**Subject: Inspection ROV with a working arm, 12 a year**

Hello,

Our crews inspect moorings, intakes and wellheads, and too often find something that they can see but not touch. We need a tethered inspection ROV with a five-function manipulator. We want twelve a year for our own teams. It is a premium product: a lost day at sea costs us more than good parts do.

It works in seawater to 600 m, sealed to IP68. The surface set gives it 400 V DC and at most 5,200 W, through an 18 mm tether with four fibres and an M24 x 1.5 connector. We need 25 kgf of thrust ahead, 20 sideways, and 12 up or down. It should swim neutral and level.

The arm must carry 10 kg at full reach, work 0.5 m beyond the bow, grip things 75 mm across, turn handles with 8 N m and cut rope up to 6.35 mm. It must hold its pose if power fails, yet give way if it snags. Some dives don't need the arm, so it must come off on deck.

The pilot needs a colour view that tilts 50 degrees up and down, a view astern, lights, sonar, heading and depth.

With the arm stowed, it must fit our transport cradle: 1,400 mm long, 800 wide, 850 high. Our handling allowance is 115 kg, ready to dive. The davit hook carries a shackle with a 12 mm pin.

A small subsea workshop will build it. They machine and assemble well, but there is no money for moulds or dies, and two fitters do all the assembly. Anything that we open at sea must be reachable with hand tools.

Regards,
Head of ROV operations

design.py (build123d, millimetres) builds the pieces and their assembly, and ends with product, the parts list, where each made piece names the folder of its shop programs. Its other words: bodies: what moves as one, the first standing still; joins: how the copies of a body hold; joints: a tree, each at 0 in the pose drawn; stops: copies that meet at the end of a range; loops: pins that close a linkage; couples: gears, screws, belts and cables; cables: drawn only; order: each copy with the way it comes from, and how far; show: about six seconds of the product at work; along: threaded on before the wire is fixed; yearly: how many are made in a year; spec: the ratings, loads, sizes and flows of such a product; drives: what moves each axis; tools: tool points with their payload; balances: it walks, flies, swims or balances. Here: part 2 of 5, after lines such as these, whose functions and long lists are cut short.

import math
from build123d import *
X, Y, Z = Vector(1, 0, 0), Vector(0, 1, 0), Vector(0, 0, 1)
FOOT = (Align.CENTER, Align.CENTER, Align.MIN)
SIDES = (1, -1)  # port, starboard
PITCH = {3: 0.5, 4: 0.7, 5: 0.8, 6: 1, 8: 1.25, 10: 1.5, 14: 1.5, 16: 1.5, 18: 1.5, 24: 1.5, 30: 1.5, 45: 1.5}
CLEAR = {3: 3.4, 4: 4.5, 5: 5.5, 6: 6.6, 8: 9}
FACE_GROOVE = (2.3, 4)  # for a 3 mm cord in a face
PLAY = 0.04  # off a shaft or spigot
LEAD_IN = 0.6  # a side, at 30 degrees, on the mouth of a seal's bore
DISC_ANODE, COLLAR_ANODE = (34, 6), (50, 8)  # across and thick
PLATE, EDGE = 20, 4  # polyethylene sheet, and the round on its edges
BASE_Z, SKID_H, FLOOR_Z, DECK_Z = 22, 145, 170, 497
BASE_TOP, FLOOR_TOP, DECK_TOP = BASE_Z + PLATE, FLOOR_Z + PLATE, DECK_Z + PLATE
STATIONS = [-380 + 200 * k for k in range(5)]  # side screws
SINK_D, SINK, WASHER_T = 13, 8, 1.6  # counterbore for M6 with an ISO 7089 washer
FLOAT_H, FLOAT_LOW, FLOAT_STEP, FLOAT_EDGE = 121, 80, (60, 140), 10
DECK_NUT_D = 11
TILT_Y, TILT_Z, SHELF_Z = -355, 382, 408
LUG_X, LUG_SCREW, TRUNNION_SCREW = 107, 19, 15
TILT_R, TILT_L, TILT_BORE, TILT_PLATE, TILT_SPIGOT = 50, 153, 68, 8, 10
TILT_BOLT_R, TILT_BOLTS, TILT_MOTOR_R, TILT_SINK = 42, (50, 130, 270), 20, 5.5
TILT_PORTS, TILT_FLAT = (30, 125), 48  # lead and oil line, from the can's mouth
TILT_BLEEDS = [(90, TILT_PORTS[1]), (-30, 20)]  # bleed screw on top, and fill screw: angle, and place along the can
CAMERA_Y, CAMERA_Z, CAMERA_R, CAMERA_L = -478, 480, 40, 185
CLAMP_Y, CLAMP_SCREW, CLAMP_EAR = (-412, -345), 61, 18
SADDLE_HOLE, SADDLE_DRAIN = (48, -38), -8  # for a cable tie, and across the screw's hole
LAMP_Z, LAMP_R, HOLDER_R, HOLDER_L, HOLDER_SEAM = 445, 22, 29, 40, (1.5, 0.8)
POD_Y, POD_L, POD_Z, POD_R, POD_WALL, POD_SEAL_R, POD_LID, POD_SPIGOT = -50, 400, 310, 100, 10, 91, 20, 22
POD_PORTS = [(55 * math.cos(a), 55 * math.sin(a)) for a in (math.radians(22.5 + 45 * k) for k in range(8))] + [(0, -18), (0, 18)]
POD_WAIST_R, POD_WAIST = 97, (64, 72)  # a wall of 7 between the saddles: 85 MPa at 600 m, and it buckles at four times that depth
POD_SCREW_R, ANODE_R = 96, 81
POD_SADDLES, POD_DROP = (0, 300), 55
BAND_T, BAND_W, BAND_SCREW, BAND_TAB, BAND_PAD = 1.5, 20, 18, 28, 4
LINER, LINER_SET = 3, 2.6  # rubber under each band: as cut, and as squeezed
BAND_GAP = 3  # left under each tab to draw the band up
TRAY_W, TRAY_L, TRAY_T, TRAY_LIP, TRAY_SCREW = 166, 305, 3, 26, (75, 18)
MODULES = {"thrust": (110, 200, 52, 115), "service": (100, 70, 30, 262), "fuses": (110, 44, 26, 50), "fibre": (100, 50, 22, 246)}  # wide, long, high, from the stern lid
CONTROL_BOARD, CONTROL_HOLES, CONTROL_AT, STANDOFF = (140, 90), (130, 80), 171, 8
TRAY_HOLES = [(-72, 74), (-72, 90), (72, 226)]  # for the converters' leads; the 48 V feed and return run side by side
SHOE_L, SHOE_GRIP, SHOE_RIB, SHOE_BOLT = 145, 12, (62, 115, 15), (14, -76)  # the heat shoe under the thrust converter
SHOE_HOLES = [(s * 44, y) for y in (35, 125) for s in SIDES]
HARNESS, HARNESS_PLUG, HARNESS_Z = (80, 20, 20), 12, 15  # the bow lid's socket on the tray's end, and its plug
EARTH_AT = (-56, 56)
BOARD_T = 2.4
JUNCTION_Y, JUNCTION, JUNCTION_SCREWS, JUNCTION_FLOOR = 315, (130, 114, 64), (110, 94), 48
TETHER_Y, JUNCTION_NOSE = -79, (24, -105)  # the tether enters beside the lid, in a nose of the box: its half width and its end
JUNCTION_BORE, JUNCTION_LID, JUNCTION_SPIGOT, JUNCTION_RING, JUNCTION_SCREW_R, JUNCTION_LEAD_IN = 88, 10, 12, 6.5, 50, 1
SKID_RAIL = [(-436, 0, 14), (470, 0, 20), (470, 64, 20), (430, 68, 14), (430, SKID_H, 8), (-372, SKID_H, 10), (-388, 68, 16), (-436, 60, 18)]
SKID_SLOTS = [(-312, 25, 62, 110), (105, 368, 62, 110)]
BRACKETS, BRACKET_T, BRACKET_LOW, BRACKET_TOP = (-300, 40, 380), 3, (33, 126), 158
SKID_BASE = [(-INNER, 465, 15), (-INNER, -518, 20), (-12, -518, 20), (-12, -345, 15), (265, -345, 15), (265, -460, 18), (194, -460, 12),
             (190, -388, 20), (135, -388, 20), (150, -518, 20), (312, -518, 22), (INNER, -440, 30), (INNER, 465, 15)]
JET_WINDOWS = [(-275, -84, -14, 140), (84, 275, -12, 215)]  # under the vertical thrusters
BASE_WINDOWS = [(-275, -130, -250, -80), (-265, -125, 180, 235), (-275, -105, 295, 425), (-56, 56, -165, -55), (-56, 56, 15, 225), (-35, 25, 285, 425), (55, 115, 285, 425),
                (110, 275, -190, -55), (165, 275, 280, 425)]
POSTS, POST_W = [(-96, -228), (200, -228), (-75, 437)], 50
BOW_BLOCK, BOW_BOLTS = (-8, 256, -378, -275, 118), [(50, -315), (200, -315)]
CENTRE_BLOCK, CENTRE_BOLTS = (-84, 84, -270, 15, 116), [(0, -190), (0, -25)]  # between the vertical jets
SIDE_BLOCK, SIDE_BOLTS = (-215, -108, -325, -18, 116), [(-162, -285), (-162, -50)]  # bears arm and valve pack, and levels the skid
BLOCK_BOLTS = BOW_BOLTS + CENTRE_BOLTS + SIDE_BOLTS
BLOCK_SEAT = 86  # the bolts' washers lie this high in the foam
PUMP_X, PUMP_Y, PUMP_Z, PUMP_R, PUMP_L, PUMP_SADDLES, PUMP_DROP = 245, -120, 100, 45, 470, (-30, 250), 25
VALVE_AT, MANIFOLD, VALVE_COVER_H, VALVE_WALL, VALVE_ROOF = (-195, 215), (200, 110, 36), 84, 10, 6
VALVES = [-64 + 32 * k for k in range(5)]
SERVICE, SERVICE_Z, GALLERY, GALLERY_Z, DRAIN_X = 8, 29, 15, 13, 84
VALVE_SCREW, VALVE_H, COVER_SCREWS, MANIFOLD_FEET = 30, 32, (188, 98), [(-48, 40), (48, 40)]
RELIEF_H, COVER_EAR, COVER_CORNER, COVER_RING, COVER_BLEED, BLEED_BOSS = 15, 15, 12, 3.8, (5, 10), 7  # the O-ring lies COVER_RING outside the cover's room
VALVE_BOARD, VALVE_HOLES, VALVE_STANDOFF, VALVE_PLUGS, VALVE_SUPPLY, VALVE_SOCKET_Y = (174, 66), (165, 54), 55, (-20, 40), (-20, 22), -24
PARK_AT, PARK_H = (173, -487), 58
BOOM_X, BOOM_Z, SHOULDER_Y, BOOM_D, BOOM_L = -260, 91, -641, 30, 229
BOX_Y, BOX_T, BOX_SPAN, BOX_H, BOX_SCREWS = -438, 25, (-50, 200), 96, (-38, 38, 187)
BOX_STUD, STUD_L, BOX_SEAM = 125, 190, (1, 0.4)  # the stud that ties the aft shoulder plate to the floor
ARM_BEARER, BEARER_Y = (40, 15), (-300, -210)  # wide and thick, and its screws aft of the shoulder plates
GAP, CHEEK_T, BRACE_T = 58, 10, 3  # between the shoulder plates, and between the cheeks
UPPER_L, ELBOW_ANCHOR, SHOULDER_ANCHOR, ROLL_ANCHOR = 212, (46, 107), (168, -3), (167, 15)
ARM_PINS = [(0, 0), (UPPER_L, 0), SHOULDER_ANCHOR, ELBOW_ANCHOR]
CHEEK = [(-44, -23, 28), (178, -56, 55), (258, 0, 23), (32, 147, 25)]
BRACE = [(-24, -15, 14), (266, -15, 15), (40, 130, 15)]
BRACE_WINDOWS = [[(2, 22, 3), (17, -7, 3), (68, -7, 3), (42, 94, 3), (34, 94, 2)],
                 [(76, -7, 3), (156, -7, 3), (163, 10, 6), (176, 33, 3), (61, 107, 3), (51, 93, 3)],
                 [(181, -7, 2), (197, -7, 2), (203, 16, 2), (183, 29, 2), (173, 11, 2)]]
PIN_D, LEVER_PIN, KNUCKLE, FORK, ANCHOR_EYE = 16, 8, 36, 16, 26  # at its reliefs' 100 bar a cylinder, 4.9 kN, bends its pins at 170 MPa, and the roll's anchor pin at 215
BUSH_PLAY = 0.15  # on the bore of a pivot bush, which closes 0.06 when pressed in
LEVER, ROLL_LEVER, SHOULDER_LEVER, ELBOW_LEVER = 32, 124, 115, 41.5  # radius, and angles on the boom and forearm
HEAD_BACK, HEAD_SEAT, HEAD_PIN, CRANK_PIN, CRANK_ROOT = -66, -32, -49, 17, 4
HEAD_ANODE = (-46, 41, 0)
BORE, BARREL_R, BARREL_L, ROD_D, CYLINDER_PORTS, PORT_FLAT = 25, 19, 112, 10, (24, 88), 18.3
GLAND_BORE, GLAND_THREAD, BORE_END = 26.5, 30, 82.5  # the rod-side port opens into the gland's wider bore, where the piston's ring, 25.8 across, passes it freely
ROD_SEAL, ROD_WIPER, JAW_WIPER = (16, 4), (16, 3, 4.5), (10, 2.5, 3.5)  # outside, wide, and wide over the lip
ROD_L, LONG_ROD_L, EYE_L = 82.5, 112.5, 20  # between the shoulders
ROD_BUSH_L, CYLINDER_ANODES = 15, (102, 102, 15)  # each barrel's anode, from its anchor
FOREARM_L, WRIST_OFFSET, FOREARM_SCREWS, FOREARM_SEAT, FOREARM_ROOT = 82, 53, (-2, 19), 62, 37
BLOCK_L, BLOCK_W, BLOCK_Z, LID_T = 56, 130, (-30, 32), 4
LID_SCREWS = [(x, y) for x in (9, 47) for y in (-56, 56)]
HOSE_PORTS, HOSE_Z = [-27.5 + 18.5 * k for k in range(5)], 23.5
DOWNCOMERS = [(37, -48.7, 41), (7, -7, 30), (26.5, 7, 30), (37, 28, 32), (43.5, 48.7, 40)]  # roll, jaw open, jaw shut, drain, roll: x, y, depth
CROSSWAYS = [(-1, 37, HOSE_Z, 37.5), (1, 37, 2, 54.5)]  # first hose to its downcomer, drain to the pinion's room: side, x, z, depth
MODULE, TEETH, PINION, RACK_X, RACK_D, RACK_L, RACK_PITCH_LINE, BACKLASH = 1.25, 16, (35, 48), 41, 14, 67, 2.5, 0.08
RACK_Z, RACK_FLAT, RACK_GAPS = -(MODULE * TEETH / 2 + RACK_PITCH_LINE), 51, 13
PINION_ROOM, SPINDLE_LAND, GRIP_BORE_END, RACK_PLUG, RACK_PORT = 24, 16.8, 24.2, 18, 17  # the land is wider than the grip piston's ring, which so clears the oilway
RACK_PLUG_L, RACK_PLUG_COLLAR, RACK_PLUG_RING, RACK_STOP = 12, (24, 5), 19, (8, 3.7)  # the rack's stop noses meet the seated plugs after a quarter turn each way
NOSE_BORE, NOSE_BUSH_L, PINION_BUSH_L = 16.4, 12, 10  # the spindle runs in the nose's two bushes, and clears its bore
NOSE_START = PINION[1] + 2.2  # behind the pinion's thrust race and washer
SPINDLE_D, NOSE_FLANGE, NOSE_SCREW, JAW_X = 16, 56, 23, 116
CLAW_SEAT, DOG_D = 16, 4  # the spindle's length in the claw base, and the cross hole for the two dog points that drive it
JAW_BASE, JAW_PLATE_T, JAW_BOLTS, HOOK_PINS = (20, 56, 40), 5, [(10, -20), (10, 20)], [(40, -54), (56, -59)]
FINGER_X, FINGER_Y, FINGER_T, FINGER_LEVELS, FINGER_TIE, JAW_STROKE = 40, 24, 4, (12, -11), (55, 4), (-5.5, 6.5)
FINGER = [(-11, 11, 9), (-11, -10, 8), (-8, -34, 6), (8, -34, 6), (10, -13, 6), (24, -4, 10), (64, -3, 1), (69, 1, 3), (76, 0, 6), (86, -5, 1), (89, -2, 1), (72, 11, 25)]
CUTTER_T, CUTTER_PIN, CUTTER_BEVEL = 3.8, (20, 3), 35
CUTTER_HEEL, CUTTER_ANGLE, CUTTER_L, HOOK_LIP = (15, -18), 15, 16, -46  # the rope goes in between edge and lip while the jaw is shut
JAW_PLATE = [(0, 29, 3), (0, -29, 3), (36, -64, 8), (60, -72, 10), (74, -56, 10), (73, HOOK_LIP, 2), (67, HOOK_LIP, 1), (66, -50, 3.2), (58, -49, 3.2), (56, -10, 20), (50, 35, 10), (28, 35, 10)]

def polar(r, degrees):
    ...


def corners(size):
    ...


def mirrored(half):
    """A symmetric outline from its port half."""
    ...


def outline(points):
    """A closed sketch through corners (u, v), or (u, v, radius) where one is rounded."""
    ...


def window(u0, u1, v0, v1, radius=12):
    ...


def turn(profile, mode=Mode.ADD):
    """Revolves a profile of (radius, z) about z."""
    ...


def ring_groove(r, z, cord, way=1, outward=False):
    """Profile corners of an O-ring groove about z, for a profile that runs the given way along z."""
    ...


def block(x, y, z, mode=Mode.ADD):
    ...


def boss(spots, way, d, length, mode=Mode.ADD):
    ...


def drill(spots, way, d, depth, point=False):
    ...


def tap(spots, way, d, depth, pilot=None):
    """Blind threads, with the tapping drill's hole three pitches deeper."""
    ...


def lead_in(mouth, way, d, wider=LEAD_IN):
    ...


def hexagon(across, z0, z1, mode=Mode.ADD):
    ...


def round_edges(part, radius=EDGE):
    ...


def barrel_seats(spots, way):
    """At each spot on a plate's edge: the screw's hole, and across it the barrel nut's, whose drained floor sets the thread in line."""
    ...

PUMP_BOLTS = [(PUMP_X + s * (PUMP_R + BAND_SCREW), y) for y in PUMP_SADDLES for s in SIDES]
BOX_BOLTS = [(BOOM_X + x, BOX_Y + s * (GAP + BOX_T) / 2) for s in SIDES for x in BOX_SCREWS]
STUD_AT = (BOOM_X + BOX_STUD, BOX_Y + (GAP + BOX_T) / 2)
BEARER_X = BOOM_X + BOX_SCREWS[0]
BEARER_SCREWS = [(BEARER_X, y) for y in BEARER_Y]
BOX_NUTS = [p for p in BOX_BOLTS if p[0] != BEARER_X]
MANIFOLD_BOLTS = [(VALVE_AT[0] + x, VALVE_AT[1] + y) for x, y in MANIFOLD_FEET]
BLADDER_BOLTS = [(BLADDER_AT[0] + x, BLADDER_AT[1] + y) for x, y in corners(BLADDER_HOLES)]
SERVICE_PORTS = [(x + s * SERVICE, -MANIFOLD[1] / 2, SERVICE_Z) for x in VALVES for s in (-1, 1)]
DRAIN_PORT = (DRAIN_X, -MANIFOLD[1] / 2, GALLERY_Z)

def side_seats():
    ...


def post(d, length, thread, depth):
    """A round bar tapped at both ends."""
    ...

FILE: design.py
def make_trunnion():
    r = 10 - PLAY / 2
    with BuildPart() as trunnion:
        turn([(7, -4), (20.5, -4), (21, -3.5), (21, 0), (r, 0), (r, 40.5), (r - 0.5, 41), (5.5, 41), (5, 40.5), (5, 20), (7, 20)])
        block((0, 6.4), (-1.5, 1.5), (20, 41), Mode.SUBTRACT)  # keyway, DIN 6885 for a 10 mm shaft
        drill([(s * TRUNNION_SCREW, 0) for s in SIDES], -Z, CLEAR[5], 4)
    return trunnion.part


def make_camera_saddle():
    low = SHELF_Z + PLATE - CAMERA_Z
    with BuildPart() as saddle:
        with BuildSketch():
            add(window(-CLAMP_SCREW - 10, CLAMP_SCREW + 10, low, -1, 3))
            Circle(CAMERA_R, mode=Mode.SUBTRACT)
        extrude(amount=PLATE)
        drill([(s * CLAMP_SCREW, 0, PLATE / 2) for s in SIDES], -Y, CLEAR[6], -low)
        for s in SIDES:
            drill([(s * SADDLE_HOLE[0], SADDLE_HOLE[1])], Z, 6, PLATE)
            drill([(s * CLAMP_SCREW, SADDLE_DRAIN, PLATE / 2)], X * s, 5, 10)
    return saddle.part


def make_camera_clamp():
    with BuildPart() as clamp:
        with BuildSketch() as sketch:
            Circle(CAMERA_R + 14)
            split(bisect_by=Plane.ZX.offset(1))
            add(window(-CLAMP_SCREW - 10, CLAMP_SCREW + 10, 1, CLAMP_EAR, 3))
            fillet(sketch.vertices().group_by(Axis.Y)[-1].sort_by_distance((0, 0, 0))[:2], 6.5)
            Circle(CAMERA_R, mode=Mode.SUBTRACT)
        extrude(amount=PLATE)
        drill([(s * CLAMP_SCREW, 0, PLATE / 2) for s in SIDES], Y, CLEAR[6], CLAMP_EAR)
    return clamp.part


def make_tilt_plate():
    r, top = TILT_BORE / 2 - PLAY, TILT_PLATE + TILT_SPIGOT
    motor = [polar(TILT_MOTOR_R, 45 + 90 * k) for k in range(4)]
    with BuildPart() as plate:
        turn([(11.5, 0), (TILT_R - 1, 0), (TILT_R - 1, TILT_PLATE), (r, TILT_PLATE), *ring_groove(r, top - 5, 2), (r, top - 1), (r - 0.6, top), (6, top), (6, 7.3), (11, 7.3), (11, 1.2)])  # seat of a 10 x 22 x 7 shaft seal
        drill([polar(TILT_BOLT_R, a) for a in TILT_BOLTS], Z, CLEAR[6], TILT_PLATE)
        drill(motor, Z, CLEAR[4], top)
        drill(motor, Z, 8, TILT_SINK)
    return plate.part


def make_tilt_can():
    r = TILT_BORE / 2
    with BuildPart() as can:
        turn([(r + 0.8, 0), (TILT_R, 0), (TILT_R, TILT_L, 8), (0, TILT_L), (0, TILT_L - 15), (r, TILT_L - 15), (r, 1.5)])
        tap([polar(TILT_BOLT_R, a) for a in TILT_BOLTS], Z, 6, 16)
        drill([(0, -TILT_FLAT, z) for z in TILT_PORTS], -Y, 18, 5)
        for z, thread in zip(TILT_PORTS, (10, 6)):
            drill([(0, -TILT_FLAT, z)], Y, thread, 20)
        for angle, z in TILT_BLEEDS:
            out = Vector(polar(1, angle))
            drill([out * TILT_FLAT + Z * z], out, 16, 5)
            drill([out * TILT_FLAT + Z * z], -out, 8, 20)
    return can.part


def make_lamp_holder():
    high = DECK_Z - LAMP_Z
    with BuildPart() as holder:
        with BuildSketch() as sketch:
            Circle(HOLDER_R)
            Rectangle(22, high, align=(Align.CENTER, Align.MIN))
            fillet(sketch.vertices().group_by(Axis.Y)[-2], 7)
            Circle(LAMP_R, mode=Mode.SUBTRACT)
        extrude(amount=HOLDER_L / 2, both=True)
        tap([(0, high, 0)], -Y, 6, 19)
        drill([(0, -HOLDER_R, 0)], Y, 5, 10)
        wide, deep = HOLDER_SEAM
        for s in SIDES:
            block((s * (HOLDER_R - deep), s * (HOLDER_R + 1)), (-wide / 2, wide / 2), (-HOLDER_L / 2, HOLDER_L / 2), Mode.SUBTRACT)
    return holder.part


# ---------------------------------------------------------------- pod and junction box
POD_RINGS = (7, 15)  # the O-rings' depths in the tube


def make_pod_tube():
    mouth = [(POD_WAIST_R, POD_WAIST[1]), (POD_R, POD_WAIST[0]), (POD_R, 0), (POD_SEAL_R + 1, 0), (POD_SEAL_R, 2.5), (POD_SEAL_R, POD_SPIGOT + 1), (POD_R - POD_WALL, POD_SPIGOT + 4)]
    with BuildPart() as tube:
        turn(mouth[::-1] + [(r, POD_L - z) for r, z in mouth])
        for z, way in ((0, Z), (POD_L, -Z)):
            tap([(*polar(POD_SCREW_R, 60 * k), z) for k in range(6)], way, 4, 12)
    return tube.part


def make_pod_lid():
    r = POD_SEAL_R - 0.05
    with BuildPart() as lid:
        turn([(0, 0), (68, 0), (68, -POD_SPIGOT), (r - 1, -POD_SPIGOT), (r, 2 - POD_SPIGOT), *ring_groove(r, -POD_RINGS[1], 3), *ring_groove(r, -POD_RINGS[0], 3), (r, 0),
              (POD_R, 0), (POD_R, POD_LID - 1), (POD_R - 1, POD_LID), (0, POD_LID)])
        drill([polar(POD_SCREW_R, 60 * k) for k in range(6)], Z, CLEAR[4], POD_LID)
        drill(POD_PORTS, Z, 16, POD_LID)  # M16 x 1.5 bulkhead ports
        tap([(0, ANODE_R, POD_LID)], -Z, 6, 12)
        tap([(*EARTH_AT, -POD_SPIGOT)], Z, 4, 9)
        tap([(s * TRAY_SCREW[0], TRAY_SCREW[1], -POD_SPIGOT) for s in SIDES], Z, 5, 11)
        tap([(s * SHOE_BOLT[0], SHOE_BOLT[1], -POD_SPIGOT) for s in SIDES], Z, 6, 17)
    return lid.part


def saddle(r, high, drop):
    half = r + BAND_TAB
    with BuildPart() as part:
        with BuildSketch():
            add(window(-half, half, -high, -drop - BAND_GAP, 3))
            Circle(r, mode=Mode.SUBTRACT)
        extrude(amount=PLATE / 2, both=True)
        drill([(s * (r + BAND_SCREW), 0, 0) for s in SIDES], -Y, CLEAR[6], high)
    return part.part


def band(r, drop):
    """A rolled strap over a housing; drawn toward the saddle, it squeezes its rubber liner."""
    low, inside = -drop, r + LINER_SET
    out = inside + BAND_T
    with BuildPart() as strap:
        with BuildSketch():
            Circle(out)
            Circle(inside, mode=Mode.SUBTRACT)
            split(bisect_by=Plane.ZX)
            for s in SIDES:
                add(outline([(s * inside, 0), (s * inside, low, 2 + BAND_T), (s * (r + BAND_TAB), low), (s * (r + BAND_TAB), low + BAND_T), (s * out, low + BAND_T, 2), (s * out, 0)]))
        extrude(amount=BAND_W / 2, both=True)
        drill([(s * (r + BAND_SCREW), 0, 0) for s in SIDES], -Y, 7, drop)
    return strap.part


def liner(r):
    with BuildPart() as strip:
        with BuildSketch():
            Circle(r + (LINER_SET + LINER) / 2)
            Circle(r + (LINER_SET - LINER) / 2, mode=Mode.SUBTRACT)
            split(bisect_by=Plane.ZX)
        extrude(amount=BAND_W / 2, both=True)
    return strip.part


def make_band_pad():
    """Holds a band's tab flat up to its bend."""
    with BuildPart() as pad:
        extrude(centred((BAND_W, BAND_W), 2), BAND_PAD)
        drill([(0, 0)], Z, CLEAR[6], BAND_PAD)
    return pad.part


def make_pod_saddle():
    return saddle(POD_R, POD_Z - FLOOR_TOP, POD_DROP)


def make_pod_band():
    return band(POD_R, POD_DROP)


MODULE_SCREWS = {name: [(s * (wide / 2 + 7), y) for s in SIDES] for name, (wide, _, _, y) in MODULES.items()}
CONTROL_POSTS = [(x, CONTROL_AT + y) for x, y in corners(CONTROL_HOLES)]
HARNESS_SCREWS = [s * (HARNESS[0] / 2 + 7) for s in SIDES]


def make_tray():
    t = TRAY_T
    with BuildPart() as tray:
        extrude(Plane.YZ * outline([(0, TRAY_LIP), (0, -t, 4 + t), (TRAY_L, -t, 4 + t), (TRAY_L, TRAY_LIP), (TRAY_L - t, TRAY_LIP), (TRAY_L - t, 0, 4), (t, 0, 4), (t, TRAY_LIP)]), TRAY_W / 2, both=True)
        drill([(s * TRAY_SCREW[0], 0, TRAY_SCREW[1]) for s in SIDES], Y, CLEAR[5], TRAY_L)
        drill([p for pair in MODULE_SCREWS.values() for p in pair], -Z, 4, t)
        drill([(x, TRAY_L, HARNESS_Z) for x in HARNESS_SCREWS], -Y, 4, t)
        drill(CONTROL_POSTS, -Z, 3, t)
        drill(TRAY_HOLES, -Z, 12, t)
    return tray.part


def make_tray_ring():
    """Carries the tray's free end in the tube's unmachined bore"""
    with BuildPart() as ring:
        Cylinder(POD_R - POD_WALL - 0.8, 10, align=FOOT)
        drill([(0, 0)], Z, 136, 10)
        drill([(s * TRAY_SCREW[0], TRAY_SCREW[1]) for s in SIDES], Z, 5, 10)
    return ring.part


SHOE_TOP = -TRAY_T - MODULES["thrust"][2]


def make_heat_shoe():
    """Bolted over heat paste to the thrust converter and the wetted stern lid, clear of the tube: 0.35 K/W, or 30 K at rated thrust"""
    half, flange = MODULES["thrust"][0] / 2, SHOE_TOP - SHOE_GRIP
    with BuildPart() as shoe:
        block((-half, half), (0, SHOE_L), (flange, SHOE_TOP))
        block((-SHOE_RIB[0] / 2, SHOE_RIB[0] / 2), (0, SHOE_RIB[1]), (flange - SHOE_RIB[2], flange))
        drill([(*p, flange) for p in SHOE_HOLES], Z, CLEAR[4], SHOE_GRIP)
        drill([(s * SHOE_BOLT[0], 0, SHOE_BOLT[1]) for s in SIDES], Y, 7, SHOE_RIB[1])
    return shoe.part


def centred(size, radius, less=0):
    return window(less - size[0] / 2, size[0] / 2 - less, less - size[1] / 2, size[1] / 2 - less, radius)


JUNCTION_PORT_Z, TERMINAL_Y, TERMINAL_SCREW = 26, 20, 24
JUNCTION_LID_SCREWS = [polar(JUNCTION_SCREW_R, 60 * k) for k in range(6)]


def make_junction_box():
    """z runs down from the deck. It opens upward, into the float's well; one drilling leads tether and pod lead to its room."""
    (wide, long, high), (neck, nose) = JUNCTION, JUNCTION_NOSE
    with BuildPart() as box:
        extrude(outline(mirrored([(neck, nose, 8), (neck, -long / 2, 10), (wide / 2, -long / 2, 8), (wide / 2, long / 2, 8)])), high)
        drill([(0, 0)], Z, JUNCTION_BORE, JUNCTION_FLOOR)
        lead_in((0, 0, 0), Z, JUNCTION_BORE, JUNCTION_LEAD_IN)
        tap([(0, TETHER_Y)], Z, 24, 16.5, pilot=JUNCTION_PORT_Z + 12)  # M24 x 1.5 tether entry
        tap([(0, nose, JUNCTION_PORT_Z)], Y, 16, TETHER_Y - nose, pilot=-nose)
        drill([(0, TETHER_Y, JUNCTION_PORT_Z)], X, 6, neck)
        tap(corners(JUNCTION_SCREWS), Z, 6, 19)
        tap(JUNCTION_LID_SCREWS, Z, 5, 15.5)
        tap([(s * TERMINAL_SCREW, TERMINAL_Y, JUNCTION_FLOOR) for s in SIDES], Z, 4, 9)
    return box.part


def make_junction_lid():
    """A plug with a radial O-ring, which seals however the lid bows; 0.7 bar puts 70 N on each screw."""
    r, rim = JUNCTION_BORE / 2 - 0.1, JUNCTION_SCREW_R + 7
    with BuildPart() as lid:
        turn([(0, -JUNCTION_LID), (rim - 1, -JUNCTION_LID), (rim, 1 - JUNCTION_LID), (rim, 0), (r, 0), *ring_groove(r, JUNCTION_RING, 3), (r, JUNCTION_SPIGOT - 1), (r - 0.6, JUNCTION_SPIGOT), (0, JUNCTION_SPIGOT)])
        drill(JUNCTION_LID_SCREWS, -Z, 6, JUNCTION_LID)
        drill([(0, 0, -JUNCTION_LID)], Z, 8, JUNCTION_LID + JUNCTION_SPIGOT)
    return lid.part


def board(size, holes):
    with BuildPart() as part:
        extrude(centred(size, 3), BOARD_T)
        drill(corners(holes), Z, 3.2, BOARD_T)
    return part.part


def make_control_board():
    return board(CONTROL_BOARD, CONTROL_HOLES)


# ---------------------------------------------------------------- skid
def make_skid_rail():
    with BuildPart() as rail:
        with BuildSketch():
            add(outline(SKID_RAIL))
            add([window(*slot, 18) for slot in SKID_SLOTS], mode=Mode.SUBTRACT)
        extrude(amount=PLATE)
        round_edges(rail)
        drill([(y, BASE_Z + PLATE / 2) for y in STATIONS] + [(y + s * BRACKET_LOW[0], BRACKET_LOW[1]) for y in BRACKETS for s in SIDES], Z, CLEAR[6], PLATE)
    return rail.part


def make_skid_base():
    with BuildPart() as base:
        with BuildSketch():
            add(outline(SKID_BASE))
            add([window(*w) for w in JET_WINDOWS + BASE_WINDOWS], mode=Mode.SUBTRACT)
        extrude(amount=PLATE)
        round_edges(base)
        side_seats()
        drill(POSTS + PUMP_BOLTS + BOX_BOLTS + BEARER_SCREWS + MANIFOLD_BOLTS + BLADDER_BOLTS + [PARK_AT, STUD_AT], Z, CLEAR[6], PLATE)
        drill(BLOCK_BOLTS, Z, CLEAR[8], PLATE)
    return base.part


def make_skid_bracket():
    with BuildPart() as bracket:
        extrude(outline([(-52, 114, 8), (52, 114, 8), (18, 168, 8), (-18, 168, 8)]), BRACKET_T)
        drill([(s * BRACKET_LOW[0], BRACKET_LOW[1]) for s in SIDES] + [(0, BRACKET_TOP)], Z, CLEAR[6], BRACKET_T)
    return bracket.part


def make_skid_post():
    high = FLOOR_Z - BASE_TOP
    with BuildPart() as pillar:
        extrude(window(-POST_W / 2, POST_W / 2, 0, high, 3), PLATE)
        barrel_seats([(0, 0)], Y)
        barrel_seats([(0, high)], -Y)
    return pillar.part


def foam_block(size, bolts):
    with BuildPart() as foam:
        extrude(window(*size[:4], 14), size[4])
        fillet(foam.edges().group_by(Axis.Z)[-1], FLOAT_EDGE)
        drill(bolts, Z, 11, size[4])
        drill([(*p, BLOCK_SEAT) for p in bolts], Z, 28, size[4])
    return foam.part


def make_bow_float():
    return foam_block(BOW_BLOCK, BOW_BOLTS)


def make_centre_float():
    return foam_block(CENTRE_BLOCK, CENTRE_BOLTS)


def make_side_float():
    return foam_block(SIDE_BLOCK, SIDE_BOLTS)


def make_pump_saddle():
    return saddle(PUMP_R, PUMP_Z - BASE_TOP, PUMP_DROP)


def make_pump_band():
    return band(PUMP_R, PUMP_DROP)


def make_manifold():
    """Return (forward) and pressure galleries run under five valves; each valve has two service ports"""
    long, wide, high = MANIFOLD
    with BuildPart() as manifold:
        extrude(centred(MANIFOLD, 5), high)
        tap([(long / 2, s * GALLERY, GALLERY_Z) for s in SIDES], -X, 16, 12, pilot=long / 2 - VALVES[0] + 3)
        tap(SERVICE_PORTS, Y, 6, 11, pilot=wide / 2 + 2)
        tap([DRAIN_PORT], Y, 6, 11, pilot=wide / 2 - GALLERY)
        drill([(x, s * GALLERY, high) for x in VALVES for s in SIDES], -Z, 3.5, high - GALLERY_Z)
        drill([(DRAIN_X, -GALLERY, high)], -Z, 3.5, high - GALLERY_Z)  # fills the cover while its bleed screw is open, and keeps it at sea pressure
        drill([(x, 0, high) for x, _, _ in SERVICE_PORTS], -Z, 3.5, high - SERVICE_Z)
        tap([(x, s * VALVE_SCREW, high) for x in VALVES for s in SIDES], -Z, 4, 9.5)
        tap([(*p, high) for p in corners(VALVE_HOLES)], -Z, 3, 7)
        tap([(*p, high) for p in corners(COVER_SCREWS)], -Z, 5, 10.5)
        tap(MANIFOLD_FEET, Z, 6, 17)
        tap([(-long / 2, 0, high / 2)], X, 5, 7.5)
    return manifold.part


VALVE_PLUG_Z = VALVE_STANDOFF + 12


def cover_room(wider=0):
    return centred(MANIFOLD, COVER_CORNER + wider, VALVE_WALL - wider)


def make_valve_cover():
    """It seats hard on the manifold, over an O-ring in its rim; short screws hold its four ears."""
    depth, width = FACE_GROOVE
    with BuildPart() as cover:
        extrude(centred(MANIFOLD, 5), COVER_EAR)
        extrude(centred(MANIFOLD, 35), VALVE_COVER_H)
        extrude(cover_room(), VALVE_COVER_H - VALVE_ROOF, mode=Mode.SUBTRACT)
        extrude(cover_room(COVER_RING + width / 2) - cover_room(COVER_RING - width / 2), depth, mode=Mode.SUBTRACT)
        drill(corners(COVER_SCREWS), Z, 6, COVER_EAR)
        boss([(*COVER_BLEED, VALVE_COVER_H)], Z, 20, BLEED_BOSS)
        drill([COVER_BLEED], Z, 8, VALVE_COVER_H + BLEED_BOSS)
        drill([(x, MANIFOLD[1] / 2, VALVE_PLUG_Z) for x in VALVE_PLUGS], -Y, 16, VALVE_WALL)
    return cover.part


def make_valve_board():
    return board(VALVE_BOARD, VALVE_HOLES)


def make_parking_post():
    with BuildPart() as spool:
        turn([(3.3, 0), (17, 0), (17, PARK_H - 11), (23, PARK_H - 11), (23, PARK_H, 4), (SINK_D / 2, PARK_H), (SINK_D / 2, PARK_H - SINK), (3.3, PARK_H - SINK)])
    return spool.part


# ---------------------------------------------------------------- arm
def make_shoulder_plate():
    axis = BOOM_Z - BASE_TOP
    with BuildPart() as plate:
        extrude(outline([(BOX_SPAN[0], 0, 2), (-26, 0, 2), (-26, 22, 7), (26, 22, 7), (26, 0, 2), (BOX_SPAN[1], 0, 2), (BOX_SPAN[1], BOX_H, 2), (BOX_SPAN[0], BOX_H, 2)]), BOX_T)  # the hoses pass through the notch
        drill([(0, axis)], Z, BOOM_D + 4, BOX_T)  # seat of a 30 x 34 flanged bush
        drill([(ROLL_ANCHOR[0], axis + ROLL_ANCHOR[1])], Z, PIN_D, BOX_T)
        drill([(x, 0, BOX_T / 2) for x in (*BOX_SCREWS, BOX_STUD)], Y, CLEAR[6], BOX_H)
        wide, deep = BOX_SEAM
        for z in (0, BOX_T):
            block(BOX_SPAN, (axis - wide / 2, axis + wide / 2), (z - deep, z + deep), Mode.SUBTRACT)
    return plate.part


def make_arm_bearer():
    """Under the skid base, it leads the arm's moment aft along the rail: 10 kg at full reach lowers the claw by 11"""
    wide, thick = ARM_BEARER
    holes = sorted(p for p in BOX_BOLTS + BEARER_SCREWS if p not in BOX_NUTS)
    with BuildPart() as bearer:
        extrude(window(BEARER_X - wide / 2, BEARER_X + wide / 2, holes[0][1] - 12, holes[-1][1] + 12, 10), thick)
        drill(holes, Z, 6, thick)
    return bearer.part


def make_stud_spacer():
    with BuildPart() as spacer:
        Cylinder(14, FLOOR_Z - BASE_TOP - BOX_H, align=FOOT)
        drill([(0, 0)], Z, 15, FLOOR_Z)
    return spacer.part


def make_boom():
    """z runs aft from the end that seats in the head; x is the head's cross pin."""
    r = (BOOM_D - PLAY) / 2
    with BuildPart() as boom:
        turn([(8, 0), (r - 1, 0), (r, 1), (r, BOOM_L - 1), (r - 1, BOOM_L), (8, BOOM_L)])
        drill([(r, 0, HEAD_SEAT - HEAD_PIN), (r, 0, BOX_Y - SHOULDER_Y + HEAD_SEAT - CRANK_PIN)], -X, LEVER_PIN, BOOM_D)
    return boom.part


CRANK_PIN_WAY = Vector(polar(1, 90 - ROLL_LEVER))


def make_roll_crank():
    half = GAP / 2 - 2.2
    with BuildPart() as crank:
        with BuildSketch() as sketch:
            Circle(22)
            SlotCenterPoint((LEVER / 2, 0), (LEVER, 0), 22)
            fillet(sketch.vertices().filter_by_position(Axis.X, 15, 21), 12)
        extrude(amount=half, both=True)
        drill([(0, 0, -half)], Z, BOOM_D, GAP)
        drill([(LEVER, 0, -half)], Z, LEVER_PIN, GAP)
        block((CRANK_ROOT, 50), (-25, 25), (-FORK / 2, FORK / 2), Mode.SUBTRACT)
        drill([CRANK_PIN_WAY * 30 + Z * CRANK_PIN], -CRANK_PIN_WAY, LEVER_PIN, 60)
    return crank.part


def knuckle_bores(lever_angle):
    drill([(0, 0, -KNUCKLE / 2)], Z, PIN_D + 4, KNUCKLE)
    drill([(*polar(LEVER, lever_angle), -KNUCKLE / 2)], Z, LEVER_PIN, KNUCKLE)


def make_boom_head():
    with BuildPart() as head:
        extrude(outline([(HEAD_BACK, -22, 2), (19, -22, 19), (19, 12, 19), (-3, 41, 11), (HEAD_BACK, 41, 2)]), 25, both=True)
        for s in SIDES:
            block((-28, 30), (-30, 50), (s * KNUCKLE / 2, s * 30), Mode.SUBTRACT)
        block((-26, 30), (-30, 50), (-FORK / 2, FORK / 2), Mode.SUBTRACT)
        knuckle_bores(SHOULDER_LEVER)
        drill([(HEAD_BACK, 0, 0)], X, BOOM_D, HEAD_SEAT - HEAD_BACK)
        drill([(HEAD_PIN, 0, -25)], Z, LEVER_PIN, 50)
        tap([HEAD_ANODE], -Y, 5, 7.5)
    return head.part


def make_cheek():
    with BuildPart() as cheek:
        extrude(outline(CHEEK), CHEEK_T)
        round_edges(cheek)
        drill(ARM_PINS, Z, PIN_D, CHEEK_T)
    return cheek.part


def make_cheek_brace():
    with BuildPart() as brace:
        with BuildSketch():
            add(outline(BRACE))
            add([outline(w) for w in BRACE_WINDOWS], mode=Mode.SUBTRACT)
        extrude(amount=BRACE_T)
        drill(ARM_PINS, Z, CLEAR[6], BRACE_T)
    return brace.part


def make_arm_pin():
    return post(PIN_D - PLAY, GAP + 2 * CHEEK_T, 6, 14)


def make_anchor_pin():
    return post(PIN_D - PLAY, GAP + 2 * BOX_T, 6, 16)


def make_pivot_bush():
    """Its thick white flange spaces a knuckle from the cheek."""
    r, bore, flange = PIN_D / 2, (PIN_D + BUSH_PLAY) / 2, (GAP - KNUCKLE) / 2 - 0.15
    with BuildPart() as bush:
        turn([(bore, -9.5), (r + 1.5, -9.5), (r + 2.03, -8.7), (r + 2.03, 0), (18, 0), (18, flange - 0.5), (17.5, flange), (bore + 0.5, flange), (bore, flange - 0.5)])
    return bush.part


def make_anchor_spacer():
    with BuildPart() as spacer:
        Cylinder(PIN_D / 2 + 2, (GAP - ANCHOR_EYE) / 2 - 0.3, align=FOOT)
        drill([(0, 0)], Z, PIN_D + 0.2, GAP)
    return spacer.part


def make_cylinder_barrel():
    r, seat, mouth = BORE / 2, GLAND_BORE / 2, GLAND_THREAD / 2
    with BuildPart() as barrel:
        turn([(0, -14), (12, -14), (BARREL_R, -7), (BARREL_R, BARREL_L), (mouth, BARREL_L), (mouth, BARREL_L - 8), (mouth + 0.2, BARREL_L - 8), (mouth + 0.2, BARREL_L - 12),
              (seat + 1, BARREL_L - 12), (seat, BARREL_L - 14), (seat, BORE_END + 2), (r, BORE_END), (r, 20), (0, 20)])
        for s in SIDES:
            block((-20, 20), (s * ANCHOR_EYE / 2, s * 20), (-14, 12), Mode.SUBTRACT)
        drill([(0, -ANCHOR_EYE / 2, 0)], Y, PIN_D + 2, ANCHOR_EYE)  # seat of a 16 x 18 bush
        drill([(PORT_FLAT, 0, z) for z in CYLINDER_PORTS], X, 10, 3)
        drill([(PORT_FLAT, 0, z) for z in CYLINDER_PORTS], -X, 5, 8)
    return barrel.part


GLAND_RING, ROD_SEAL_HEEL, GLAND_FACE = -17, 1, 7  # from the gland's shoulder
GLAND_STOP, PISTON_STOP = 26.7, 19.7  # bosses that end the stroke after a quarter turn of the lever


def make_cylinder_gland():
    r, rod, seat, t = (GLAND_BORE - PLAY) / 2, ROD_D / 2 + 0.05, ROD_D / 2 + 1, GLAND_THREAD / 2  # the rod runs in a 10 x 12 bush
    recess, groove = GLAND_FACE - ROD_WIPER[1], ROD_SEAL_HEEL - ROD_SEAL[1] - 0.5
    seals = [(ROD_WIPER[0] / 2, GLAND_FACE), (ROD_WIPER[0] / 2, recess), (rod, recess),  # seat of a 10 x 16 wiper
             (rod, ROD_SEAL_HEEL), (ROD_SEAL[0] / 2, ROD_SEAL_HEEL), (ROD_SEAL[0] / 2, groove), (rod, groove)]  # groove of a 10 x 16 x 4 U-cup
    with BuildPart() as gland:
        turn([(rod, ROD_BUSH_L - GLAND_STOP), (seat, ROD_BUSH_L - GLAND_STOP), (seat, -GLAND_STOP), (8, -GLAND_STOP), (8, -21), (r - 0.5, -21), (r, -20.3), *ring_groove(r, GLAND_RING, 2), (r, -10),
              (t - 1, -10), (t, -9), (t, -3), (t - 1.2, -3), (t - 1.2, 0), (BARREL_R, 0), (BARREL_R, GLAND_FACE - 1), (BARREL_R - 1, GLAND_FACE), *seals])
        drill([(s * 13, 0, GLAND_FACE) for s in SIDES], -Z, 3.5, 4, point=True)  # for a pin spanner
    return gland.part


def make_piston():
    r = (BORE - PLAY) / 2
    with BuildPart() as piston:
        turn([(4, -PISTON_STOP), (7, -PISTON_STOP), (7, -14), (r - 0.5, -14), (r, -13.3), *ring_groove(r, -6, 2), (r, -0.5), (r - 0.5, 0), (4, 0)])
    return piston.part


def rod(d, length, thread, stubs):
    """A ground rod with a relieved thread beyond each shoulder."""
    r, t, root, relief = (d - PLAY) / 2, thread / 2, thread / 2 - 0.7 * PITCH[thread], 2
    end = [(r, -0.3), (r - 0.03 * d, 0), (root, 0), (root, relief), (t, relief)]
    with BuildPart() as part:
        back, front = ([*end, (t, stub - 0.8), (t - 0.8, stub), (0, stub)] for stub in stubs)
        turn([(u, -v) for u, v in back[::-1]] + [(u, length + v) for u, v in front])
    return part.part


ROD_STUBS, JAW_ROD_STUBS = (14, 10), (7.5, 8)


def make_piston_rod():
    return rod(ROD_D, ROD_L, 8, ROD_STUBS)


def make_elbow_piston_rod():
    return rod(ROD_D, LONG_ROD_L, 8, ROD_STUBS)


def make_rod_eye():
    with BuildPart() as eye:
        extrude(outline([(-EYE_L, -6.5, 1), (9, -10, 8.5), (9, 10, 8.5), (-EYE_L, 6.5, 1)]), FORK / 2 - 0.3, both=True)
        drill([(0, 0, -FORK / 2)], Z, LEVER_PIN + 0.1, FORK)
        tap([(-EYE_L, 0, 0)], X, 8, 12, pilot=EYE_L - 1)
    return eye.part


def make_forearm():
    with BuildPart() as forearm:
        extrude(outline([(-17, -18, 16), (FOREARM_L, WRIST_OFFSET - BLOCK_W / 2, 1), (FOREARM_L, 30, 1), (19, 33, 11), (-17, 10, 16)]), KNUCKLE / 2, both=True)
        block((45, FOREARM_L), (-20, 40), (15, 20), Mode.SUBTRACT)  # room for the hose fittings
        block((-20, FOREARM_ROOT), (-20, 40), (-FORK / 2, FORK / 2), Mode.SUBTRACT)
        knuckle_bores(ELBOW_LEVER)
        drill([(FOREARM_ROOT, y, 0) for y in FOREARM_SCREWS], X, CLEAR[8], FOREARM_L)
        drill([(FOREARM_ROOT, y, 0) for y in FOREARM_SCREWS], X, 14, FOREARM_SEAT - FOREARM_ROOT)
    return forearm.part


WRIST_ANODE = (20, 30, BLOCK_Z[0])
WRIST_MOUTHS = [(BLOCK_L, PINION_ROOM, LEAD_IN), (PINION[0] - 0.2, SPINDLE_LAND, LEAD_IN), (GRIP_BORE_END, SPINDLE_D, 0.35)]  # x, bore, lead-in

def make_wrist_block():
    """The jaw's cylinder and the pinion lie on its axis, the rack's cylinder across and below it; drilled and plugged oilways feed them"""
    low, top = BLOCK_Z
    with BuildPart() as wrist:
        extrude(Plane.XY.offset(low) * window(0, BLOCK_L, -BLOCK_W / 2, BLOCK_W / 2, 2), top - low)
        drill([(BLOCK_L, 0, 0)], -X, SPINDLE_D, BLOCK_L - 5)
        drill([(GRIP_BORE_END, 0, 0)], X, SPINDLE_LAND, BLOCK_L)
        drill([(PINION[0] - 0.2, 0, 0)], X, PINION_ROOM, BLOCK_L)
        for x, d, wider in WRIST_MOUTHS:
            lead_in((x, 0, 0), -X, d, wider)
        drill([(RACK_X, -BLOCK_W / 2, RACK_Z)], Y, RACK_D, BLOCK_W)
        for s in SIDES:
            drill([(RACK_X, s * BLOCK_W / 2, RACK_Z)], Y * -s, RACK_PLUG, RACK_PLUG_L + 2)
            drill([(RACK_X, s * BLOCK_W / 2, RACK_Z)], Y * -s, RACK_PLUG - PITCH[RACK_PLUG], RACK_PORT)
            lead_in((RACK_X, s * (BLOCK_W / 2 - RACK_PORT), RACK_Z), Y * -s, RACK_D)
        for port, (x, y, depth) in zip(HOSE_PORTS, DOWNCOMERS):
            tap([(0, port, HOSE_Z)], X, 6, 8, pilot=max(x + 1.5, 11))
            tap([(x, y, top)], -Z, 5, 7, pilot=depth)
        for s, x, z, depth in CROSSWAYS:
            tap([(x, s * BLOCK_W / 2, z)], Y * -s, 5, 7, pilot=depth)
        tap([(*p, top) for p in LID_SCREWS], -Z, 5, 11)
        tap([WRIST_ANODE], Z, 5, 7.5)
        tap([(0, y - WRIST_OFFSET, 0) for y in FOREARM_SCREWS], X, 8, 17)
        tap([(BLOCK_L, *p) for p in corners((2 * NOSE_SCREW,) * 2)], -X, 4, 11.5)
    return wrist.part


def make_wrist_lid():
    """Covers the oilways' plugs and keeps them in."""
    with BuildPart() as lid:
        extrude(window(0, BLOCK_L, -BLOCK_W / 2, BLOCK_W / 2, 2), LID_T)
        with Locations(*[(*p, LID_T) for p in LID_SCREWS]):
            CounterSinkHole(CLEAR[5] / 2, 5.6, counter_sink_angle=90)  # ISO 10642 M5
    return lid.part


RACK_RING, SPINDLE_RING, JAW_ROD_RING, NOSE_RING, NOSE_SEAL = 29.5, 31, 39, 53.3, 96  # places of the wrist's O-rings
JAW_WIPER_AT = JAW_X + CLAW_SEAT - JAW_WIPER[2] - 0.3


def make_rack_piston():
    r, half, step, flank = (RACK_D - PLAY) / 2, RACK_L / 2, math.pi * MODULE, math.tan(math.radians(20))
    stop, tip = RACK_STOP[0] / 2, half + RACK_STOP[1]
    end = [*ring_groove(r, RACK_RING, 1.5), (r, half - 0.7), (r - 0.5, half), (stop, half), (stop, tip), (0, tip)]
    with BuildPart() as rack:
        turn([(u, -v) for u, v in end[::-1]] + end)
        block((RACK_PITCH_LINE + MODULE, RACK_D), (-r, r), (-RACK_FLAT / 2, RACK_FLAT / 2), Mode.SUBTRACT)
        gap = outline([(RACK_PITCH_LINE + h * MODULE, s * (step / 4 + h * MODULE * flank)) for h, s in ((-1.25, -1), (1.1, -1), (1.1, 1), (-1.25, 1))])
        with BuildSketch(Plane.XZ):
            with GridLocations(0, step, 1, RACK_GAPS):
                add(gap)
        extrude(amount=RACK_D, both=True, mode=Mode.SUBTRACT)
    return rack.part


def tooth_gap():
    """The room between two involute teeth, about the x axis."""
    pitch_r, pressure = MODULE * TEETH / 2, math.radians(20)
    base = pitch_r * math.cos(pressure)

    def flank(r):
        a = math.acos(min(base / r, 1))
        return polar(r, math.degrees((math.pi * MODULE / 2 + BACKLASH) / (2 * pitch_r) - math.tan(pressure) + pressure + math.tan(a) - a))

    points = [flank(base + (pitch_r + 1.2 * MODULE - base) * k / 4) for k in range(5)]
    root = flank(pitch_r - 1.25 * MODULE)
    with BuildSketch() as gap:
        with BuildLine():
            Polyline((root[0], 0), root, points[0])
            Spline(*points)
            Line(points[-1], (points[-1][0], 0))
            mirror(about=Plane.XZ)
        make_face()
    return gap.sketch


def make_wrist_spindle():
    r, land, tip, gap = (SPINDLE_D - PLAY) / 2, (SPINDLE_LAND - PLAY) / 2, MODULE * (TEETH / 2 + 1), tooth_gap()
    end, seat = JAW_X + CLAW_SEAT, JAW_WIPER[0] / 2  # behind the wiper the bore is packed with grease, and takes sea pressure by the cross hole
    with BuildPart() as spindle:
        turn([(3, 25), (5, 25), (5, 27.5), (land - 0.5, 27.5), (land, 28.2), *ring_groove(land, SPINDLE_RING, 1.5), (land, PINION[0]), (tip, PINION[0]), (tip, PINION[1]), (r, PINION[1]),
              (r, end - 0.7), (r - 0.5, end), (seat, end), (seat, JAW_WIPER_AT), (4, JAW_WIPER_AT), (4, 46), (3, 46), *ring_groove(3, JAW_ROD_RING, 1.5, -1, True)])
        with BuildSketch(Plane.XY.offset(PINION[0])):
            with PolarLocations(0, TEETH, start_angle=180 / TEETH):
                add(gap)
        extrude(amount=PINION[1] - PINION[0], mode=Mode.SUBTRACT)
        drill([(r, 0, JAW_X + CLAW_SEAT / 2)], -X, DOG_D, SPINDLE_D)
    return spindle.part


NOSE_END = JAW_X - 1.2


def make_wrist_nose():
    r, seat, spigot = NOSE_BORE / 2, SPINDLE_D / 2 + 1, (PINION_ROOM - PLAY) / 2  # seats of two 16 x 18 bushes
    outer, inner = NOSE_END - NOSE_BUSH_L, NOSE_START + PINION_BUSH_L + 0.3
    groove = [(max(u, r), v) for u, v in ring_groove(SPINDLE_D / 2, NOSE_SEAL, 1.5, -1, True)]
    with BuildPart() as nose:
        turn([(seat, NOSE_START), (spigot - 0.5, NOSE_START), (spigot, NOSE_START + 0.8), *ring_groove(spigot, NOSE_RING, 1.5), (spigot, BLOCK_L), (39, BLOCK_L), (39, BLOCK_L + 10),
              (24, BLOCK_L + 10), (18, 102), (18, NOSE_END), (seat, NOSE_END), (seat, outer), (r, outer), *groove, (r, inner), (seat, inner)])
        Box(NOSE_FLANGE, NOSE_FLANGE, JAW_X, align=FOOT, mode=Mode.INTERSECT)
        drill([(*p, BLOCK_L) for p in corners((2 * NOSE_SCREW,) * 2)], Z, CLEAR[4], 10)
    return nose.part


JAW_PISTON_X, CROSSHEAD_L = 18.5, 14  # the piston's front face in the block; the crosshead behind its pin


def make_grip_piston():
    r = (SPINDLE_D - PLAY) / 2
    with BuildPart() as piston:
        turn([(2.5, -8), (4.5, -8), (4.5, -5.5), (r - 0.4, -5.5), (r, -5), *ring_groove(r, -2.7, 1.5), (r, 0), (2.5, 0)])
    return piston.part


JAW_ROD_L = JAW_X + FINGER_X - CROSSHEAD_L - JAW_PISTON_X


def make_push_rod():
    return rod(6, JAW_ROD_L, 5, JAW_ROD_STUBS)


def make_crosshead():
    with BuildPart() as crosshead:
        extrude(outline([(-CROSSHEAD_L, -6, 1), (6.5, -6, 5), (6.5, 6, 5), (-CROSSHEAD_L, 6, 1)]), 6.5, both=True)
        drill([(0, 0, -7)], Z, 6, 14)
        tap([(-CROSSHEAD_L, 0, 0)], X, 5, 9.5, pilot=CROSSHEAD_L - 1)
    return crosshead.part


def make_claw_base():
    long, wide, high = JAW_BASE
    with BuildPart() as base:
        extrude(window(0, long, -wide / 2, wide / 2, 2), high / 2, both=True)
        drill([(0, 0, 0)], X, SPINDLE_D, CLAW_SEAT)
        drill([(0, 0, 0)], X, 6.2, long)
        drill([(CLAW_SEAT / 2, 0, high / 2)], -Z, 6, high)
        for s in SIDES:
            tap([(*p, s * high / 2) for p in JAW_BOLTS], Z * -s, 5, 9)
    return base.part


CLAW_PINS = [(FINGER_X, s * FINGER_Y) for s in SIDES] + HOOK_PINS


def make_claw_plate():
    """Its hook holds a rope of up to 6.35 mm for the cutter."""
    with BuildPart() as plate:
        with BuildSketch():
            add(outline(JAW_PLATE))
            with Locations((26, 0)):
                SlotOverall(28, 9, rotation=90, mode=Mode.SUBTRACT)
        extrude(amount=JAW_PLATE_T)
        drill(JAW_BOLTS + CLAW_PINS, Z, 5.3, JAW_PLATE_T)
    return plate.part


def make_claw_pin():
    return post(8 - PLAY, JAW_BASE[2], 5, 9)


def make_finger():
    with BuildPart() as finger:
        with BuildSketch():
            add(outline(FINGER))
            with Locations((0, -FINGER_Y - 0.5)):
                SlotOverall(9.5, 6.2, rotation=90, mode=Mode.SUBTRACT)
        extrude(amount=FINGER_T)
        drill([(0, 0)], Z, 12, FINGER_T)
        drill([FINGER_TIE, CUTTER_PIN], Z, 5, FINGER_T)
    return finger.part


def cutter_edge(along):
    return tuple(Vector(CUTTER_HEEL) + Vector(polar(along, -CUTTER_ANGLE)))[:2]


CUTTER_EDGE, CUTTER_HOLE = [cutter_edge(along) for along in (0, CUTTER_L)], (CUTTER_PIN[0], -CUTTER_PIN[1])


def make_cutter_blade():
    """On a finger's back; it shears past the hook as the jaw opens wide."""
    heel, tip = CUTTER_EDGE
    run = CUTTER_T / math.tan(math.radians(CUTTER_BEVEL))
    with BuildPart() as blade:
        extrude(outline([(-10, 10, 9), (-10, -10, 9), (17, -10, 1.5), heel, tip, (35, -12, 4), (26, 3, 4), (9, 10, 9)]), CUTTER_T)
        extrude(Plane(heel, x_dir=polar(1, 90 - CUTTER_ANGLE), z_dir=polar(1, -CUTTER_ANGLE)).offset(-2) * outline([(0, 0), (run, CUTTER_T), (0, CUTTER_T)]), 2 * CUTTER_L, mode=Mode.SUBTRACT)
        drill([(0, 0)], Z, 12, CUTTER_T)
        drill([CUTTER_HOLE], Z, 5, CUTTER_T)
    return blade.part


def make_finger_hub():
    top, low, end, seat = FINGER_LEVELS[0], FINGER_LEVELS[1] + FINGER_T, JAW_BASE[2] / 2 - 0.2, 6.035
    with BuildPart() as hub:
        turn([(4.05, -end), (seat - 0.5, -end), (seat, 1 - end), (seat, low), (7.5, low), (7.5, top), (seat, top), (seat, end - 1), (seat - 0.5, end), (4.05, end)])
    return hub.part


def make_finger_tie():
    top, low, seat = FINGER_LEVELS[0], FINGER_LEVELS[1] + FINGER_T, 2.515
    with BuildPart() as tie:
        turn([(0, low - FINGER_T), (seat - 0.3, low - FINGER_T), (seat, low - FINGER_T + 0.5), (seat, low), (3.5, low), (3.5, top), (seat, top), (seat, top + FINGER_T - 0.5), (seat - 0.3, top + FINGER_T), (0, top + FINGER_T)])
    return tie.part


# ---------------------------------------------------------------- standard parts
def cap_screw(d, length):
    head, key = {3: (5.5, 2.5), 4: (7, 3), 5: (8.5, 4), 6: (10, 5), 8: (13, 6)}[d]
    with BuildPart() as screw:
        turn([(0, -length), (d / 2, -length), (d / 2, 0), (head / 2, 0), (head / 2, 0.9 * d), (head / 2 - 0.1 * d, d), (0, d)])
        hexagon(key, 0.45 * d, d, Mode.SUBTRACT)
    return screw.part


def button_screw(length):
    """M6, with a captive washer that bears on z = 0."""
    t = WASHER_T
    with BuildPart() as screw:
        turn([(0, t - length), (3, t - length), (3, 0), (6, 0), (6, t), (5.25, t), (5.25, t + 0.6), (4, t + 2.6, 3), (2.4, t + 3.3), (0, t + 3.3)])
        hexagon(4, t + 1.3, t + 3.3, Mode.SUBTRACT)
    return screw.part


def make_tie_screw():
    with BuildPart() as screw:
        turn([(0, -35), (4, -35), (4, 0), (7, 0), (7, 0.8), (5.3, 3.5, 4), (3.2, 4.4), (0, 4.4)])
        hexagon(5, 1.8, 4.4, Mode.SUBTRACT)
    return screw.part


def countersunk_screw(d, length):
    with BuildPart() as screw:
        turn([(0, -length), (d / 2, -length), (d / 2, -0.62 * d), (1.12 * d, 0), (0, 0)])
        hexagon(0.6 * d, -0.4 * d, 0, Mode.SUBTRACT)
    return screw.part


def set_screw(d, length):
    with BuildPart() as screw:
        boss([(0, 0)], -Z, d, length)
        hexagon(d / 2, -d / 2, 0, Mode.SUBTRACT)
    return screw.part


def make_dog_screw():
    with BuildPart() as screw:
        turn([(0, -3), (DOG_D / 2 - 0.03, -3), (DOG_D / 2 - 0.03, 0), (3, 0), (3, 9), (0, 9)])
        hexagon(3, 6, 9, Mode.SUBTRACT)
    return screw.part


FLANGE_NUTS = {6: (10, 14.2, 7.3), 8: (13, 17.9, 9.4)}  # DIN 6927: across flats, flange, height


def flange_nut(d):
    across, flange, high = FLANGE_NUTS[d]
    with BuildPart() as nut:
        turn([(0, 0), (flange / 2, 0), (flange / 2, 1.1), (0.45 * across, 2.2), (0.45 * across, high), (0, high)])
        hexagon(across, 0, d)
        drill([(0, 0)], Z, d, high)
    return nut.part


def lock_nut(d):
    across, flats, high = {6: (10, 5.2, 7), 8: (13, 6.8, 9.2)}[d]
    with BuildPart() as nut:
        hexagon(across, 0, flats)
        Cylinder(0.45 * across, high, align=FOOT)
        drill([(0, 0)], Z, d, high)
    return nut.part


def sleeve(bore, outside, z0, z1):
    with BuildPart() as ring:
        turn([(bore / 2, z0), (outside / 2, z0), (outside / 2, z1), (bore / 2, z1)])
    return ring.part


def o_ring(bore, cord):
    with BuildPart() as ring:
        Torus((bore + cord) / 2, cord / 2)
    return ring.part


def make_rod_seal():
    """A U-cup with its heel on z = 0 and its lips toward the oil."""
    r, out, wide = ROD_D / 2, ROD_SEAL[0] / 2, ROD_SEAL[1]
    with BuildPart() as seal:
        turn([(r + 0.1, 0), (r - 0.3, 0.4 - wide), (r + 0.1, -wide), (r + 0.8, -wide), ((r + out) / 2, -wide / 2), (out - 0.8, -wide), (out - 0.1, -wide), (out + 0.3, 0.4 - wide), (out - 0.1, 0)])
    return seal.part


def wiper(d, outside, wide, over_lip):
    """It stands on z = 0 in an open recess, with its lip toward the sea."""
    r = d / 2
    with BuildPart() as ring:
        turn([(r + 0.5, 0), (outside / 2 - 0.3, 0), (outside / 2 + 0.1, 0.5), (outside / 2 + 0.1, wide), (r + 1.2, wide), (r + 0.2, over_lip), (r - 0.3, over_lip), (r + 0.5, wide / 2)])
    return ring.part


def make_cover_ring():
    """A round O-ring, as it lies in the valve cover's groove."""
    path = cover_room(COVER_RING).wire()
    with BuildPart() as ring:
        with BuildSketch(Plane(path @ 0, z_dir=path % 0)):
            Circle(1.5)
        sweep(path=path)
    return ring.part


def make_deck_nut():
    with BuildPart() as nut:
        turn([(4, -2), (12, -2), (12, 0), (DECK_NUT_D / 2, 0), (DECK_NUT_D / 2, 13), (DECK_NUT_D / 2 - 0.5, 14), (4, 14)])
    return nut.part


def make_bleed_screw():
    with BuildPart() as screw:
        turn([(0, -12), (4, -12), (4, 0), (7, 0), (7, 3.5, 1), (0, 3.5)])
        hexagon(5, -1, 3.5, Mode.SUBTRACT)
    return screw.part


def make_disc_anode():
    across, thick = DISC_ANODE
    with BuildPart() as anode:
        turn([(2.75, 0), (across / 2, 0), (across / 2, thick, 2), (5.6, thick), (2.75, thick - 2.85)])
    return anode.part


def make_collar_anode():
    across, wide = COLLAR_ANODE
    with BuildPart() as anode:
        add(sleeve(2 * BARREL_R + 0.1, across, -wide / 2, wide / 2))
        drill([(0, 0, 0)], -X, 5, across)
    return anode.part


def flanged_bush(bore, outside, length, flange, thickness):
    r = bore / 2 + 0.02
    with BuildPart() as bush:
        turn([(r, thickness - length), (outside / 2 - 0.4, thickness - length), (outside / 2, thickness - length + 0.8), (outside / 2, 0), (flange / 2, 0), (flange / 2, thickness), (r, thickness)])
    return bush.part


def standoff(length, stud):
    with BuildPart() as part:
        hexagon(5.5, 0, length)
        boss([(0, 0)], -Z, 3, stud)
        drill([(0, 0, length)], -Z, 3, 6)
    return part.part


SHAFT_SEAL_D = 10  # shaft diameter
SHAFT_SEAL_OD = 22  # outer diameter, of the housing's bore
SHAFT_SEAL_W = 7  # width
SHAFT_SEAL_DUST = 0  # dust lips: 0 for type A, 1 for type AS
